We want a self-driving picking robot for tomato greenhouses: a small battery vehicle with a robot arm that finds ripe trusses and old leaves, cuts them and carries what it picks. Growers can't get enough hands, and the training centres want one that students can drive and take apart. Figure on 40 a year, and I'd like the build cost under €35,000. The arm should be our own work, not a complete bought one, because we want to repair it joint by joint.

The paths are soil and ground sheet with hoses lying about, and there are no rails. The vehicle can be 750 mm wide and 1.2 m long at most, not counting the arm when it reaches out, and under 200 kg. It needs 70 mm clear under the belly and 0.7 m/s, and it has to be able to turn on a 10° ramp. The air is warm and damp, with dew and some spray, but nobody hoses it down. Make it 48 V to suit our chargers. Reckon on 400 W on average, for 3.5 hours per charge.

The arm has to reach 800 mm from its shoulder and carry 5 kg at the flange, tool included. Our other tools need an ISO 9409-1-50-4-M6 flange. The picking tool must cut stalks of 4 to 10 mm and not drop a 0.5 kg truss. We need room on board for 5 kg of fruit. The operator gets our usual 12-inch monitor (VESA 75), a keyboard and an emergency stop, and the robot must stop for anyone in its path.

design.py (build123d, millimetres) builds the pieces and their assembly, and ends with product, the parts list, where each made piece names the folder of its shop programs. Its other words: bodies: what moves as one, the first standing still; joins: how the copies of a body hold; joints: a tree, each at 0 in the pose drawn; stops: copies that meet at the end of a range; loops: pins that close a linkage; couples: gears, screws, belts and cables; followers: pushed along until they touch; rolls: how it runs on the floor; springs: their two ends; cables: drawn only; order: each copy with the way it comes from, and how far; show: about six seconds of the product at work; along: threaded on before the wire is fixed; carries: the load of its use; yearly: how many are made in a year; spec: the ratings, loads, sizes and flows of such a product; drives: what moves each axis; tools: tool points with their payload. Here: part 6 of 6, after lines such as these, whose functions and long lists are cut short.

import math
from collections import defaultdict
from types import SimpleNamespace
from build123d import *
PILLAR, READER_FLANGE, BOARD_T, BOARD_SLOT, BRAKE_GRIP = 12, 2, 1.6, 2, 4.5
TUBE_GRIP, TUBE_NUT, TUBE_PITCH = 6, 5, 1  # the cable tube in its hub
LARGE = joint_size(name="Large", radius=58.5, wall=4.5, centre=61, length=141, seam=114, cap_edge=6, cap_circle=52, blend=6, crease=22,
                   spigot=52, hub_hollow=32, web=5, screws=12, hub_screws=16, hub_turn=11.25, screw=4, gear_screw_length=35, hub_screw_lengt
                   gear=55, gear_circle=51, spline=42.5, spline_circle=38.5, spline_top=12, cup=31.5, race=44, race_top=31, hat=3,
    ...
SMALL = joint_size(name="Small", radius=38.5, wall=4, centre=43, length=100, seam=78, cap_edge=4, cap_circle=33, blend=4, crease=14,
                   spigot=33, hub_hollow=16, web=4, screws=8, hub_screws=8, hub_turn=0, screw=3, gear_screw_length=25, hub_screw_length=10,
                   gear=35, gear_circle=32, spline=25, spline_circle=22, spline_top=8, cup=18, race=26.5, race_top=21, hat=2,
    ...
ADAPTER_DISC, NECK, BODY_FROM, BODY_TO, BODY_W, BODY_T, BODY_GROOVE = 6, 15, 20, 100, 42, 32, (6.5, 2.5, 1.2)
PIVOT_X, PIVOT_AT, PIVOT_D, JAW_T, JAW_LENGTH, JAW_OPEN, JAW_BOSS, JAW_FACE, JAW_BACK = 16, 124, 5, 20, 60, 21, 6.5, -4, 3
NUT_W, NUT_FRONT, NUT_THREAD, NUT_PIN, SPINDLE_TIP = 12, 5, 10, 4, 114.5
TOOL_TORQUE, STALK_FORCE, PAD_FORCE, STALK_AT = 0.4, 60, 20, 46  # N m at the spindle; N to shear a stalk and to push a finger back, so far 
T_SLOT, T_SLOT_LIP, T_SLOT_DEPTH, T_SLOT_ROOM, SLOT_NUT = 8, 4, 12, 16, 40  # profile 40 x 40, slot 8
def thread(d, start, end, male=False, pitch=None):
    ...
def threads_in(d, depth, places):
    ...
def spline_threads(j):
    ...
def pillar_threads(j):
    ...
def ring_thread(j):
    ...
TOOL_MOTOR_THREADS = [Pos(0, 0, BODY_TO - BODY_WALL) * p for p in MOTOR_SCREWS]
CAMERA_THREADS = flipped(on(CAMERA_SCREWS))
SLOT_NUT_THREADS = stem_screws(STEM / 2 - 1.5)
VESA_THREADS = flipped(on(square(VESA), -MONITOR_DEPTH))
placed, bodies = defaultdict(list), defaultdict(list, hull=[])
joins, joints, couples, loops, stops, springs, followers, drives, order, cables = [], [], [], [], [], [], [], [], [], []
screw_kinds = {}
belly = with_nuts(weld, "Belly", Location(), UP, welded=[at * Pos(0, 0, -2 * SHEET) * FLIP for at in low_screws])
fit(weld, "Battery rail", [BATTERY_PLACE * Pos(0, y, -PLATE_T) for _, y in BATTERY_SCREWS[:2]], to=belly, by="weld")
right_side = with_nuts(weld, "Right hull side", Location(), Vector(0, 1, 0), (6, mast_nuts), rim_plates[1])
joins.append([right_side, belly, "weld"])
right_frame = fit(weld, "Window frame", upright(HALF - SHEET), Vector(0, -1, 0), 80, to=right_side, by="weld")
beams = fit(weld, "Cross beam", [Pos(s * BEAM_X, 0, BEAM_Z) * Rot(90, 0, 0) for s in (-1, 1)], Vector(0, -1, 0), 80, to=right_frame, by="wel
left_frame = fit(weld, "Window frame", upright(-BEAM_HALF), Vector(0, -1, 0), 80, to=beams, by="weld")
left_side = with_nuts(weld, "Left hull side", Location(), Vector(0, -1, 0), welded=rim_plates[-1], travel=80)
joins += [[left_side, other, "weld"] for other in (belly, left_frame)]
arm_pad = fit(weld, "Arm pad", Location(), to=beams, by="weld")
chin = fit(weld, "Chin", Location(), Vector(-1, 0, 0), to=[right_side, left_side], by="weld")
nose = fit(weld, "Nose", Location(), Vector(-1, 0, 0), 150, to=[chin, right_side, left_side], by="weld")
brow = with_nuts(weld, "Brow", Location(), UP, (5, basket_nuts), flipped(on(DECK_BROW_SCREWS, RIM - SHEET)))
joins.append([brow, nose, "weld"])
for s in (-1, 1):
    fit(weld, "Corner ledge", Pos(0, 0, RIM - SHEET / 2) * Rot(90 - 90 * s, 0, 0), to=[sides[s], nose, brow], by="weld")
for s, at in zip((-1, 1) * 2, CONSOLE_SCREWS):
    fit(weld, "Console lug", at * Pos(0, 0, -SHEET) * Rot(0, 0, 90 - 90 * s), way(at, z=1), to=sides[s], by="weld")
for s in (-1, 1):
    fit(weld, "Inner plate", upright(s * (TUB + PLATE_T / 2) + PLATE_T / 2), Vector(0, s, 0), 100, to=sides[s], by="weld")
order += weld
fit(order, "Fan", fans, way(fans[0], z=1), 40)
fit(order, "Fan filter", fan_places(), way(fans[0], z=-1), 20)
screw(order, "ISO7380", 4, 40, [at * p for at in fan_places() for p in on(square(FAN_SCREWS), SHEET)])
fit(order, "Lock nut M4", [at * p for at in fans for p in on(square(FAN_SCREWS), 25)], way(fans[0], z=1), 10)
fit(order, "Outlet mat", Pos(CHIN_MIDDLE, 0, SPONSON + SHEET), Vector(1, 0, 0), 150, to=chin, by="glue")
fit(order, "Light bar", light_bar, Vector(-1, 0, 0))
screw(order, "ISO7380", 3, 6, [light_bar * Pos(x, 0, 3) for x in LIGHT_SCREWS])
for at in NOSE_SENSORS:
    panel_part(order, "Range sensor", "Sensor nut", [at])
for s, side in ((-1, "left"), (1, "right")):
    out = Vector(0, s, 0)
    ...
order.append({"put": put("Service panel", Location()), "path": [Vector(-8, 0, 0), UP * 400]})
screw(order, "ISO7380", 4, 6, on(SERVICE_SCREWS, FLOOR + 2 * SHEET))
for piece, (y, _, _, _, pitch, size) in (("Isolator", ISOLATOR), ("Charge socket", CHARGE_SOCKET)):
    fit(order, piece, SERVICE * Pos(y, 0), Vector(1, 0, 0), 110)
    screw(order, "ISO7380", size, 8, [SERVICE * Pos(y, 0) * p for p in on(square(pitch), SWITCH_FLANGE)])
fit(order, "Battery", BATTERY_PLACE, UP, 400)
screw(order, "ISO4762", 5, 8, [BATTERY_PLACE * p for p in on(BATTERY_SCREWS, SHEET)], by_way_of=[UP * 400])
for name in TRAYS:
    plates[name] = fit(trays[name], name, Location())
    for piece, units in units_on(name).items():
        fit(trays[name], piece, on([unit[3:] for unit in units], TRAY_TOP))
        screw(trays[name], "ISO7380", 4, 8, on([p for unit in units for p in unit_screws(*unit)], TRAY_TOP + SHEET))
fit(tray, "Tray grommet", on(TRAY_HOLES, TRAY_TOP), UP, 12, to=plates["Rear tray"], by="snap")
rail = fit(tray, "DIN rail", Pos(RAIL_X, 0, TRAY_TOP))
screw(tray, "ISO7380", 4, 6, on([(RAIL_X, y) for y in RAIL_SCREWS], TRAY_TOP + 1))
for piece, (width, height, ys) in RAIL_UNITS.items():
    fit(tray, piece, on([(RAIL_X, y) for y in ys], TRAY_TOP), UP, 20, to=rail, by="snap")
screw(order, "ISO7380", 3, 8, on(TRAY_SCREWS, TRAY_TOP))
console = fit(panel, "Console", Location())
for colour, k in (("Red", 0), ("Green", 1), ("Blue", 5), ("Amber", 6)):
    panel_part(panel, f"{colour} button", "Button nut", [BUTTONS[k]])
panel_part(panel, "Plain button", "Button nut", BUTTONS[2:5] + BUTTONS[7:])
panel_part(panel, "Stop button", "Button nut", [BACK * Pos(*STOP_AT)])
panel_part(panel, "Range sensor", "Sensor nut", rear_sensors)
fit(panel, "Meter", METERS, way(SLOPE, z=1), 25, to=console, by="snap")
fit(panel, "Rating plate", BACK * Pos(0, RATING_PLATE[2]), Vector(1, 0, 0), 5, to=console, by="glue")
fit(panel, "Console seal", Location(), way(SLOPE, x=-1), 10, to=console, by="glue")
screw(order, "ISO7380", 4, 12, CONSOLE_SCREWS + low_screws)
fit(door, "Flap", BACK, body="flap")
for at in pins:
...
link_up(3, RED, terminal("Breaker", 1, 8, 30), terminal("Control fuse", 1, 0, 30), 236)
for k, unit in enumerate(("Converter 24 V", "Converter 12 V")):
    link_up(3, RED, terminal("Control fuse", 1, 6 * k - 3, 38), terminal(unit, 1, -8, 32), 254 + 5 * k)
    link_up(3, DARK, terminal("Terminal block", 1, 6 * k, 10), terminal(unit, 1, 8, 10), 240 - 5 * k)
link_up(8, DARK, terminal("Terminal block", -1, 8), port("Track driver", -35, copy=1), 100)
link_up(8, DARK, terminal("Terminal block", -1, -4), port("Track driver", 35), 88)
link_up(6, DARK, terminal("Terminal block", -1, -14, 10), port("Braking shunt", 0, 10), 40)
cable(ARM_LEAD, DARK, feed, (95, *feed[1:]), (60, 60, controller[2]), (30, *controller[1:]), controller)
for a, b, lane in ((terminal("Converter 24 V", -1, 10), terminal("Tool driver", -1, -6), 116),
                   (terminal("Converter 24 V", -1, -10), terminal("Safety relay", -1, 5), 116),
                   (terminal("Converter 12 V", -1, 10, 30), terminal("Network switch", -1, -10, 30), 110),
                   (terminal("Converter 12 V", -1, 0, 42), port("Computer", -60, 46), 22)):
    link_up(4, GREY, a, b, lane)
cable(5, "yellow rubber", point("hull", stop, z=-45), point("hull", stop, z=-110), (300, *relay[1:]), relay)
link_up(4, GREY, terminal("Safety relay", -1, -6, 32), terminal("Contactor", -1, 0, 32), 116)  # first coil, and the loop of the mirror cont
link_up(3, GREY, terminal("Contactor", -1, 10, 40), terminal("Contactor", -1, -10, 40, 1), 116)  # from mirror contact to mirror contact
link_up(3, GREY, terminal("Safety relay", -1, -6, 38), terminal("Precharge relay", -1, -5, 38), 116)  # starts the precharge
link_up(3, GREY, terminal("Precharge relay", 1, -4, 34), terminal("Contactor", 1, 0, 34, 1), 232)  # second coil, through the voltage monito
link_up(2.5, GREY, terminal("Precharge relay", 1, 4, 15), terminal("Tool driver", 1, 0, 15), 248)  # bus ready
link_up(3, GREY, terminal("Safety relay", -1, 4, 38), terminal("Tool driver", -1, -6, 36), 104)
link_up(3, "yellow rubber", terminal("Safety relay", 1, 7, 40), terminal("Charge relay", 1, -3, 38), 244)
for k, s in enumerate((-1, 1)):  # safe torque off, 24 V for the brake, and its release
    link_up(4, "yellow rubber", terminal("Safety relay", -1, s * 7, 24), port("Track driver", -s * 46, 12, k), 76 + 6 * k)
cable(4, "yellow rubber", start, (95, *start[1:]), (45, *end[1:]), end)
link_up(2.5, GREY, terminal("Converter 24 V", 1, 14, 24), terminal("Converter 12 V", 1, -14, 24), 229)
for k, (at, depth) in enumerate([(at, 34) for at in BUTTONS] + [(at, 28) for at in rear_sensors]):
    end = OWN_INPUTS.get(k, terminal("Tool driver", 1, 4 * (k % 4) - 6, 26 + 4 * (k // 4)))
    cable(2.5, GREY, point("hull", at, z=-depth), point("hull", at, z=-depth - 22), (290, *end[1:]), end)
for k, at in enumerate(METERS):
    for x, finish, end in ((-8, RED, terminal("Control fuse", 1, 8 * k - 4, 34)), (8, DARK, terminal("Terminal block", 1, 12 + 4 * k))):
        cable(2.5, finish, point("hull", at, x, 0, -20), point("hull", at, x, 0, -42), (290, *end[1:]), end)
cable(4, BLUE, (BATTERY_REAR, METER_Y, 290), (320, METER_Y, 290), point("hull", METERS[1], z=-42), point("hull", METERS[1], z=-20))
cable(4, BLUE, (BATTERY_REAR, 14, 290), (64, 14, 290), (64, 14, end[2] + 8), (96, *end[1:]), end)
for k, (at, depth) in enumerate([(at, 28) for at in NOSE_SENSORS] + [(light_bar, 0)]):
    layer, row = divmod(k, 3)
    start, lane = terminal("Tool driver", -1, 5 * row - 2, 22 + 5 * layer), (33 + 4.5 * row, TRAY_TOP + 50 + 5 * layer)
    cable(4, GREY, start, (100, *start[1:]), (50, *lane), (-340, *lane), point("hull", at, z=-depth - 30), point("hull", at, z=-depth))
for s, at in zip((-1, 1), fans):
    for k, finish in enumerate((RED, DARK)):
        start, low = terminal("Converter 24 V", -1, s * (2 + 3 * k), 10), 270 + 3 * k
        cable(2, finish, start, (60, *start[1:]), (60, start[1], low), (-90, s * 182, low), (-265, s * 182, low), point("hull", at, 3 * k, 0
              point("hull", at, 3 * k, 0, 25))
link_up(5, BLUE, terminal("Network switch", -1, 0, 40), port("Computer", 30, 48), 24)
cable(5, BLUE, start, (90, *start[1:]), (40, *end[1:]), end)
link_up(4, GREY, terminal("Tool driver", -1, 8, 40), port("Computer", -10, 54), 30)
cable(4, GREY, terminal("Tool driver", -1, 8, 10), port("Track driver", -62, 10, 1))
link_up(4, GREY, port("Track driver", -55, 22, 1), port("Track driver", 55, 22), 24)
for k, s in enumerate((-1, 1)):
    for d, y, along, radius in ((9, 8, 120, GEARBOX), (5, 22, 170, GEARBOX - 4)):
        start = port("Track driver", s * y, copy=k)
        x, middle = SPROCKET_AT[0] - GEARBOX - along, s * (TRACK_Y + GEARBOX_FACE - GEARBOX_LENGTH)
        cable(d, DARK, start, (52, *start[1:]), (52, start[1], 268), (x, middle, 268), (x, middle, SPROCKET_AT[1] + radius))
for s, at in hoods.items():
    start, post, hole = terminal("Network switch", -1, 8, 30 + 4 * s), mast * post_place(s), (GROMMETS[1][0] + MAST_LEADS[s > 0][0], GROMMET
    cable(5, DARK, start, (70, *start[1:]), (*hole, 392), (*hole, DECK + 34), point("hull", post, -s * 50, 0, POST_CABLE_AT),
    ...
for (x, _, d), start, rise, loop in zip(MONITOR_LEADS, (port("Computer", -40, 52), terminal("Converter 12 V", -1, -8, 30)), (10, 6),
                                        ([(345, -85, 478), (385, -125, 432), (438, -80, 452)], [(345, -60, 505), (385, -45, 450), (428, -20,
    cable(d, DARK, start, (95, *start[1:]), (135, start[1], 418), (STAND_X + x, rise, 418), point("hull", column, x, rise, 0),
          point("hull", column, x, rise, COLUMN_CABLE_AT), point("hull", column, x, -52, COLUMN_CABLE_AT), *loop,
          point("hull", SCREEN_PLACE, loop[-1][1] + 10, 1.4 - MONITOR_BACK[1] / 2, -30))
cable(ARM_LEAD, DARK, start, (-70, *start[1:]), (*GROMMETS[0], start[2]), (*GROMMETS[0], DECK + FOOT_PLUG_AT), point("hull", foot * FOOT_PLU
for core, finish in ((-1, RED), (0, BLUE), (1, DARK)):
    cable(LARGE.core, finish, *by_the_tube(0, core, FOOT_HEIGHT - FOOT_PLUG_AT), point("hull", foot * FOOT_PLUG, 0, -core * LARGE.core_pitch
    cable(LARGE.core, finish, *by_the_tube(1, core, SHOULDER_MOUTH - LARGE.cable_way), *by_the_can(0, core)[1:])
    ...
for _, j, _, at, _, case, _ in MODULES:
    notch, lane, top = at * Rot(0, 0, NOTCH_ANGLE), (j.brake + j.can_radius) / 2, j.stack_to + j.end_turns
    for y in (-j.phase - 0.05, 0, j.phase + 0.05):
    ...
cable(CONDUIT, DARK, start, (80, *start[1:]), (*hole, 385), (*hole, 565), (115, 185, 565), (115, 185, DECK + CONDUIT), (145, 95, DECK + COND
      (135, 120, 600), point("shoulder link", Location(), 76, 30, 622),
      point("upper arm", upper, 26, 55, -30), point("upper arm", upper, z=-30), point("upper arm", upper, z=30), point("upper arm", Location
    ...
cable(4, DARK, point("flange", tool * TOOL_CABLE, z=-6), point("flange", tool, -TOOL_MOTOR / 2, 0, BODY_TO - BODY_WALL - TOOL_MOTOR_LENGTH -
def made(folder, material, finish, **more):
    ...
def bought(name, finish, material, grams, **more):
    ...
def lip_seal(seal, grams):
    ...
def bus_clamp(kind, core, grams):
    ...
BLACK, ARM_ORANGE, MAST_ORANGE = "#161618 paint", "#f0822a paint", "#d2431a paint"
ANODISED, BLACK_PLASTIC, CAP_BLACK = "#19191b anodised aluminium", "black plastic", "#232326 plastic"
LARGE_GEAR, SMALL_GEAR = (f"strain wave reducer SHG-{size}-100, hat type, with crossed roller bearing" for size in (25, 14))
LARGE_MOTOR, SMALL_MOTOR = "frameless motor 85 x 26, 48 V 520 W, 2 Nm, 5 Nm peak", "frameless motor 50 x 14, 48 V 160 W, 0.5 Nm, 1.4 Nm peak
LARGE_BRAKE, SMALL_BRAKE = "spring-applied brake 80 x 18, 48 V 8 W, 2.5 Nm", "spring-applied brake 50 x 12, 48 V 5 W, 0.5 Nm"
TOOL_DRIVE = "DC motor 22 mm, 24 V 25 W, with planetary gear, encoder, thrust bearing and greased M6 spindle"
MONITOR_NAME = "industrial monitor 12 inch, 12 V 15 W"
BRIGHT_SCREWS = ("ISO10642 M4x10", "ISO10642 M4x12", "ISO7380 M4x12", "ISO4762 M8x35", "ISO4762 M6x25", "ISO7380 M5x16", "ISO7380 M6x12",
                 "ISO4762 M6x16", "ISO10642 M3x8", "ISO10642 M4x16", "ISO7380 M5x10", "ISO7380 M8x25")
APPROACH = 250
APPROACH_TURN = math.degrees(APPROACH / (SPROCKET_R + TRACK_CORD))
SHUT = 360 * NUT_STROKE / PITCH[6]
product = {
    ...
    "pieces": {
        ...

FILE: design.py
        "Large adapter plate": made("large_adapter_plate", "aluminium 6061-T6", "aluminium"),
        "Large motor can": made("large_motor_can", "aluminium 6061-T6", "aluminium"),
        "Large bearing plate": made("large_bearing_plate", "stainless steel 304", "stainless steel"),
        "Large cable tube": made("large_cable_tube", "aluminium 6061-T6", "aluminium"),
        "Large rotor shaft": made("large_rotor_shaft", "alloy steel 42CrMo4", "steel"),
        "Large drive board": made("large_drive_board", "FR4", "green"),
        "Large seam band": bought("flat rubber ring 109 x 8.5, stretched to 112", "black rubber", "rubber", 7),
        "Large hub seal": lip_seal(LARGE.hub_seal, 14),
        "Large shaft seal": lip_seal(LARGE.shaft_seal, 3),
        "Large nose seal": lip_seal(LARGE.nose_seal, 2.6),
        "Large wave spring": bought("wave spring for a bearing of 37, 60 N at 1.2", "steel", "spring steel", 0.5, flexible=True),
        "Large circlip": bought("circlip DIN 471 25 x 1.2", "blackened steel", "spring steel", 1.9, flexible=True),
        "Large tube nut": bought("thin nut M15x1", "nickel", "brass", 6, threads=[thread(2 * LARGE.tube, (0, 0, 0), (0, 0, TUBE_NUT), pitch=TUBE_PITCH)]),
        "Large wave generator": bought(LARGE_GEAR, "steel", "steel", 95),
        "Large flexspline": bought(LARGE_GEAR, "steel", "steel", 160),
        "Large output outer race": bought(LARGE_GEAR, "steel", "steel", 330),
        "Large circular spline": bought(LARGE_GEAR, "steel", "steel", 240, threads=threads_in(LARGE.screw, LARGE.spline_top - 1, spline_threads(LARGE))),
        "Large output inner race": bought(LARGE_GEAR, "steel", "steel", 175),
        "Large stator": bought(LARGE_MOTOR, "copper", "steel", 560),
        "Large rotor": bought(LARGE_MOTOR, "nickel", "steel", 110),
        "Large brake body": bought(LARGE_BRAKE, "blackened steel", "steel", 480, threads=threads_in(3, 7, pillar_threads(LARGE))),
        "Large brake disc": bought(LARGE_BRAKE, "steel", "steel", 60),
        "Large motor encoder ring": bought("magnetic ring for the motor encoder, size 25", "dark grey plastic", "aluminium", 24, threads=ring_thread(LARGE)),
        "Large output encoder ring": bought("magnetic ring for the 19-bit output encoder, size 25", "dark grey plastic", "steel", 8),
        "Large encoder reader": bought("two-track magnetic encoder reader 3.3 V, size 25", BLACK_PLASTIC, "PA6", 25),
        "Small cap": made("small_cap", "resin", CAP_BLACK),
        "Small cap gasket": made("small_cap_gasket", "foam", "black rubber"),
        "Small hub": made("small_hub", "aluminium 6061-T6", "aluminium"),
        "Small adapter plate": made("small_adapter_plate", "aluminium 6061-T6", "aluminium"),
        "Small motor can": made("small_motor_can", "aluminium 6061-T6", "aluminium"),
        "Small bearing plate": made("small_bearing_plate", "stainless steel 304", "stainless steel"),
        "Small cable tube": made("small_cable_tube", "aluminium 6061-T6", "aluminium"),
        "Small rotor shaft": made("small_rotor_shaft", "alloy steel 42CrMo4", "steel"),
        "Small drive board": made("small_drive_board", "FR4", "green"),
        "Small seam band": bought("flat rubber ring 70 x 8.5, stretched to 72", "black rubber", "rubber", 5),
        "Small hub seal": lip_seal(SMALL.hub_seal, 6),
        "Small shaft seal": lip_seal(SMALL.shaft_seal, 1.3),
        "Small nose seal": lip_seal(SMALL.nose_seal, 1.2),
        "Small wave spring": bought("wave spring for a bearing of 26, 35 N at 1.2", "steel", "spring steel", 0.2, flexible=True),
        "Small circlip": bought("circlip DIN 471 17 x 1", "blackened steel", "spring steel", 0.8, flexible=True),
        "Small tube nut": {"bought": "ISO4035 M10x1"},
        "Small wave generator": bought(SMALL_GEAR, "steel", "steel", 35),
        "Small flexspline": bought(SMALL_GEAR, "steel", "steel", 50),
        "Small output outer race": bought(SMALL_GEAR, "steel", "steel", 195),
        "Small circular spline": bought(SMALL_GEAR, "steel", "steel", 55, threads=threads_in(SMALL.screw, SMALL.spline_top - 1, spline_threads(SMALL))),
        "Small output inner race": bought(SMALL_GEAR, "steel", "steel", 75),
        "Small stator": bought(SMALL_MOTOR, "copper", "steel", 105),
        "Small rotor": bought(SMALL_MOTOR, "nickel", "steel", 30),
        "Small brake body": bought(SMALL_BRAKE, "blackened steel", "steel", 120, threads=threads_in(3, 7, pillar_threads(SMALL))),
        "Small brake disc": bought(SMALL_BRAKE, "steel", "steel", 15),
        "Small motor encoder ring": bought("magnetic ring for the motor encoder, size 14", "dark grey plastic", "aluminium", 6, threads=ring_thread(SMALL)),
        "Small output encoder ring": bought("magnetic ring for the 19-bit output encoder, size 14", "dark grey plastic", "steel", 3),
        "Small encoder reader": bought("two-track magnetic encoder reader 3.3 V, size 14", BLACK_PLASTIC, "PA6", 10),
        "Large bus grommet": bus_clamp("slit cable grommet for a slot 11 x 9", LARGE.core, 0.4),
        "Large bus bush": bus_clamp("slit strain relief bush for a 12 bore", LARGE.core, 1.3),
        "Elbow bus grommet": bus_clamp("slit cable grommet for a slot 11 x 9", SMALL.core, 0.4),
        "Elbow bus bush": bus_clamp("slit strain relief bush for a 12 bore", SMALL.core, 1.4),
        "Small bus grommet": bus_clamp("slit cable grommet for a slot 9 x 7", SMALL.core, 0.2),
        "Small bus bush": bus_clamp("slit strain relief bush for a 7 bore", SMALL.core, 0.4),
        "Bearing 6805 inner ring": bought("sealed ball bearing 6805-2RS, 25 x 37 x 7", "steel", "hardened steel", 9),
        "Bearing 6805 outer ring": bought("sealed ball bearing 6805-2RS, 25 x 37 x 7", "steel", "hardened steel", 13),
        "Bearing 6803 inner ring": bought("sealed ball bearing 6803-2RS, 17 x 26 x 5", "steel", "hardened steel", 3.3),
        "Bearing 6803 outer ring": bought("sealed ball bearing 6803-2RS, 17 x 26 x 5", "steel", "hardened steel", 4.7),
        "Bearing F6805 inner ring": bought("flanged sealed ball bearing F6805, 25 x 37 x 7", "steel", "hardened steel", 9),
        "Bearing F6805 outer ring": bought("flanged sealed ball bearing F6805, 25 x 37 x 7", "steel", "hardened steel", 15),
        "Bearing F6803 inner ring": bought("flanged sealed ball bearing F6803, 17 x 26 x 5", "steel", "hardened steel", 3.3),
        "Bearing F6803 outer ring": bought("flanged sealed ball bearing F6803, 17 x 26 x 5", "steel", "hardened steel", 5.6),
        "Bearing 6700 inner ring": bought("sealed ball bearing 6700, 10 x 15 x 4", "steel", "hardened steel", 0.6),
        "Bearing 6700 outer ring": bought("sealed ball bearing 6700, 10 x 15 x 4", "steel", "hardened steel", 1.3),
        "Bearing 6702 inner ring": bought("sealed ball bearing 6702, 15 x 21 x 4", "steel", "hardened steel", 1.2),
        "Bearing 6702 outer ring": bought("sealed ball bearing 6702, 15 x 21 x 4", "steel", "hardened steel", 2.2),
        "Bearing 6004 inner ring": bought("sealed ball bearing 6004-2RS, 20 x 42 x 12", "steel", "hardened steel", 27),
        "Bearing 6004 outer ring": bought("sealed ball bearing 6004-2RS, 20 x 42 x 12", "steel", "hardened steel", 42),
        "Board pillar": bought("hexagon pillar M3 x 12, male and female", "brass", "brass", 2.1,
                               threads=[thread(3, (0, 0, 0), (0, 0, -6), True), thread(3, (0, 0, PILLAR), (0, 0, PILLAR - 6))]),

        "Foot plug": bought("keyed screw-in socket M20 with latched square plug, 48 V 40 A and CAN, plug contacts at its rear", "nickel", "brass", 120,
                            threads=[thread(20, (0, 0, 0), (0, 0, -8), True)]),
        "Flange socket": bought("keyed tool socket M12, 48 V 2 A and CAN, with terminating cap, plug contacts at its rear", "blackened steel", "brass", 8,
                                threads=[thread(12, (0, 0, 0), (0, 0, -7), True)]),
        "Adapter dowel": {"bought": "ISO2338 6x12"},
        "Collar dowel": {"bought": "ISO2338 4x12"},
        "Foot dowel": {"bought": "ISO2338 6x24"},
        "Nut pin": bought("hardened and ground dowel pin 4 m6 x 30, ISO 8734", "steel", "hardened steel", 3),
        "Pivot pin": bought("hardened and ground dowel pin 5 m6 x 40, ISO 8734", "steel", "hardened steel", 6),
        "Finger stop": {"bought": "ISO2338 3x12", "finish": "stainless steel"},
        "Tool adapter": made("tool_adapter", "aluminium 6061-T6", "aluminium"),
        "Tool body": made("tool_body", "aluminium 6061-T6", "aluminium"),
        "End plate": made("end_plate", "aluminium 6061-T6", "aluminium"),
        "Head plate": made("head_plate", "aluminium 6061-T6", "aluminium"),
        "Head post": made("head_post", "aluminium 6061-T6", "aluminium"),
        "Jaw": made("jaw", "aluminium 7075-T6", "aluminium"),
        "Blade finger": made("blade_finger", "aluminium 5052-H32", "aluminium"),
        "Anvil finger": made("anvil_finger", "aluminium 5052-H32", "aluminium"),
        "Finger spring": made("finger_spring", "stainless steel 304", "stainless steel"),
        "Jaw pad": made("jaw_pad", "rubber EPDM", "black rubber"),
        "Blade shim": made("blade_shim", "stainless steel 304", "stainless steel"),
        "Blade": made("blade", "stainless steel 420", "stainless steel"),
        "Counter blade": made("counter_blade", "stainless steel 420", "stainless steel"),
        "Jaw spacer": made("jaw_spacer", "acetal (POM)", BLACK_PLASTIC),
        "Spring spacer": made("spring_spacer", "acetal (POM)", BLACK_PLASTIC),
        "Disc springs": bought("stack of four stainless disc springs DIN 2093 C10, 45 N at 1.6", "stainless steel", "stainless steel", 0.45, flexible=True),
        "Drive nut": made("drive_nut", "phosphor bronze", "bronze"),
        "Tool motor": bought(TOOL_DRIVE, "steel", "steel", 130, threads=threads_in(2, 5, TOOL_MOTOR_THREADS)),
        "Tool gland": bought("angled cable gland M8 for conduit 10", "#3f8fd0 plastic", "PA6", 3, threads=[thread(8, (0, 0, 0), (0, 0, -6), True)]),
        "Tool spindle": bought(TOOL_DRIVE, "steel", "steel", 7, threads=[thread(6, (0, 0, BODY_TO - 1), (0, 0, SPINDLE_TIP), True)]),
        "Mast foot": made("mast_foot", "mild steel S235", MAST_ORANGE),
        "Front post": made("front_post", "mild steel S235", MAST_ORANGE),
        "Rear post": made("rear_post", "mild steel S235", MAST_ORANGE),
        "Mast panel": made("mast_panel", "mild steel S235", MAST_ORANGE),
        "Cheek": made("cheek", "mild steel S235", MAST_ORANGE),
        "Gusset": made("gusset", "mild steel S235", MAST_ORANGE),
        "Hood seat": made("hood_seat", "mild steel S235", MAST_ORANGE),
        "Low mast bar": made("low_mast_bar", "mild steel S235", MAST_ORANGE),
        "Middle mast bar": made("middle_mast_bar", "mild steel S235", MAST_ORANGE),
        "Top mast bar": made("top_mast_bar", "mild steel S235", MAST_ORANGE),
        "Hood floor": made("hood_floor", "steel DC01", MAST_ORANGE),
        "Hood roof": made("hood_roof", "steel DC01", MAST_ORANGE),
        "Hood back": made("hood_back", "steel DC01", MAST_ORANGE),
        "Pedestal": made("pedestal", "steel DC01", MAST_ORANGE),
        "Camera bracket": made("camera_bracket", "aluminium 6061-T6", ANODISED),
        "Camera": bought("industrial colour camera 29 x 29 with 8 mm lens, power over Ethernet, 3 W", CAP_BLACK, "aluminium", 190,
                         threads=threads_in(3, 5, CAMERA_THREADS)),
        "Basket foot": made("basket_foot", "mild steel S235", BLACK),
        "Basket sleeve": made("basket_sleeve", "mild steel S235", BLACK),
        "Stand foot": made("stand_foot", "mild steel S235", BLACK),
        "Stand column": made("stand_column", "mild steel S235", BLACK),
        "VESA plate": made("vesa_plate", "mild steel S235", BLACK),
        "Basket stem": made("basket_stem", "aluminium 6063-T6", "aluminium"),
        "Slot nut": bought("slot nut for slot 8, 40 long, with two M6 and a spring ball", "zinc steel", "steel", 26,
                           threads=threads_in(6, T_SLOT_DEPTH - 3, SLOT_NUT_THREADS)),
        "Basket clamp": made("basket_clamp", "stainless steel 304", "stainless steel"),
        "Basket rim": made("basket_rim", "stainless steel 304", "polished stainless steel"),
        "Upper long wire": made("upper_long_wire", "stainless steel 304", "polished stainless steel"),
        "Upper short wire": made("upper_short_wire", "stainless steel 304", "polished stainless steel"),
        "Lower long wire": made("lower_long_wire", "stainless steel 304", "polished stainless steel"),
        "Lower short wire": made("lower_short_wire", "stainless steel 304", "polished stainless steel"),
        "Monitor": bought(MONITOR_NAME, "#3c3c3e paint", "aluminium", 2600, threads=threads_in(4, 8, VESA_THREADS)),
        "Screen": bought(MONITOR_NAME, "#aab0b8 plastic", "glass", 150),
        "Keyboard": bought("wireless keyboard", "white plastic", "ABS", 520),
        "Mouse": bought("wireless mouse", "white plastic", "ABS", 80),
        "Upper arm tie": bought("cable tie 4 x 370", "white plastic", "PA6", 2, flexible=True),
        "Forearm tie": bought("cable tie 4 x 370 with a guide eye of 12", "white plastic", "PA6", 3, flexible=True),
        "Flange tie": bought("cable tie 4 x 370", "white plastic", "PA6", 2, flexible=True),
        "Clinch nut M3": {"bought": "CLINCH M3"},
        "Clinch nut M4": {"bought": "CLINCH M4"},
        "Clinch nut M5": {"bought": "CLINCH M5"},
        "Clinch nut M6": {"bought": "CLINCH M6"},
        "Lock nut M10": {"bought": "ISO4032 M10"},
        **{piece: {"bought": kind, **({"finish": "stainless steel"} if kind in BRIGHT_SCREWS else {})} for piece, kind in screw_kinds.items()},
    },
    "bodies": bodies,
    "joins": joins,
    "joints": joints,
    "couples": couples,
    "loops": loops,
    "stops": stops,
    "springs": springs,
    "followers": followers,
    "drives": drives,
    # The arm's 5 kg is at its flange, and includes the tool; the jaws hold a truss or a leaf
    "tools": [{"on": tool_flange, "at": tool.position, "payload_kg": 5},
              {"on": "Tool body-1", "at": (tool * Pos(0, 0, PIVOT_AT + STALK_AT)).position, "payload_kg": 0.5}],
    "rolls": {"along": [-1, 0, 0], "wheels": []},
    "cables": cables,
    "order": order,
    "show": [
        {"move": {"roll": APPROACH, "left sprocket": APPROACH_TURN, "right sprocket": -APPROACH_TURN}, "seconds": 1},
        {"move": {"base": 65, "shoulder": 50, "elbow": -55, "wrist 1": -22, "wrist 2": 20, "wrist 3": -20}, "seconds": 1.5},
        {"move": {"spindle": SHUT}, "seconds": 1.2},
        {"move": {"base": 0, "shoulder": 0, "elbow": 0, "wrist 1": 0, "wrist 2": 0, "wrist 3": 0}, "seconds": 1.8},
        {"move": {"spindle": 0}, "seconds": 1.2},
    ],
    "carries": [{"on": ["Basket tray-1"], "newtons": 60}],
    "spec": {"grams": 180000, "volts": 48, "watts": 400, "run_hours": 3.5, "mates": [["Tool flange-1", "PCD 50"]],
             "work": [{"drive": "spindle", "by": "motor", "out": "blade jaw", "travel": JAW_OPEN, "newtons": (STALK_FORCE + PAD_FORCE) * STALK_AT,
                       "rated": 1000 * TOOL_TORQUE}]},
}
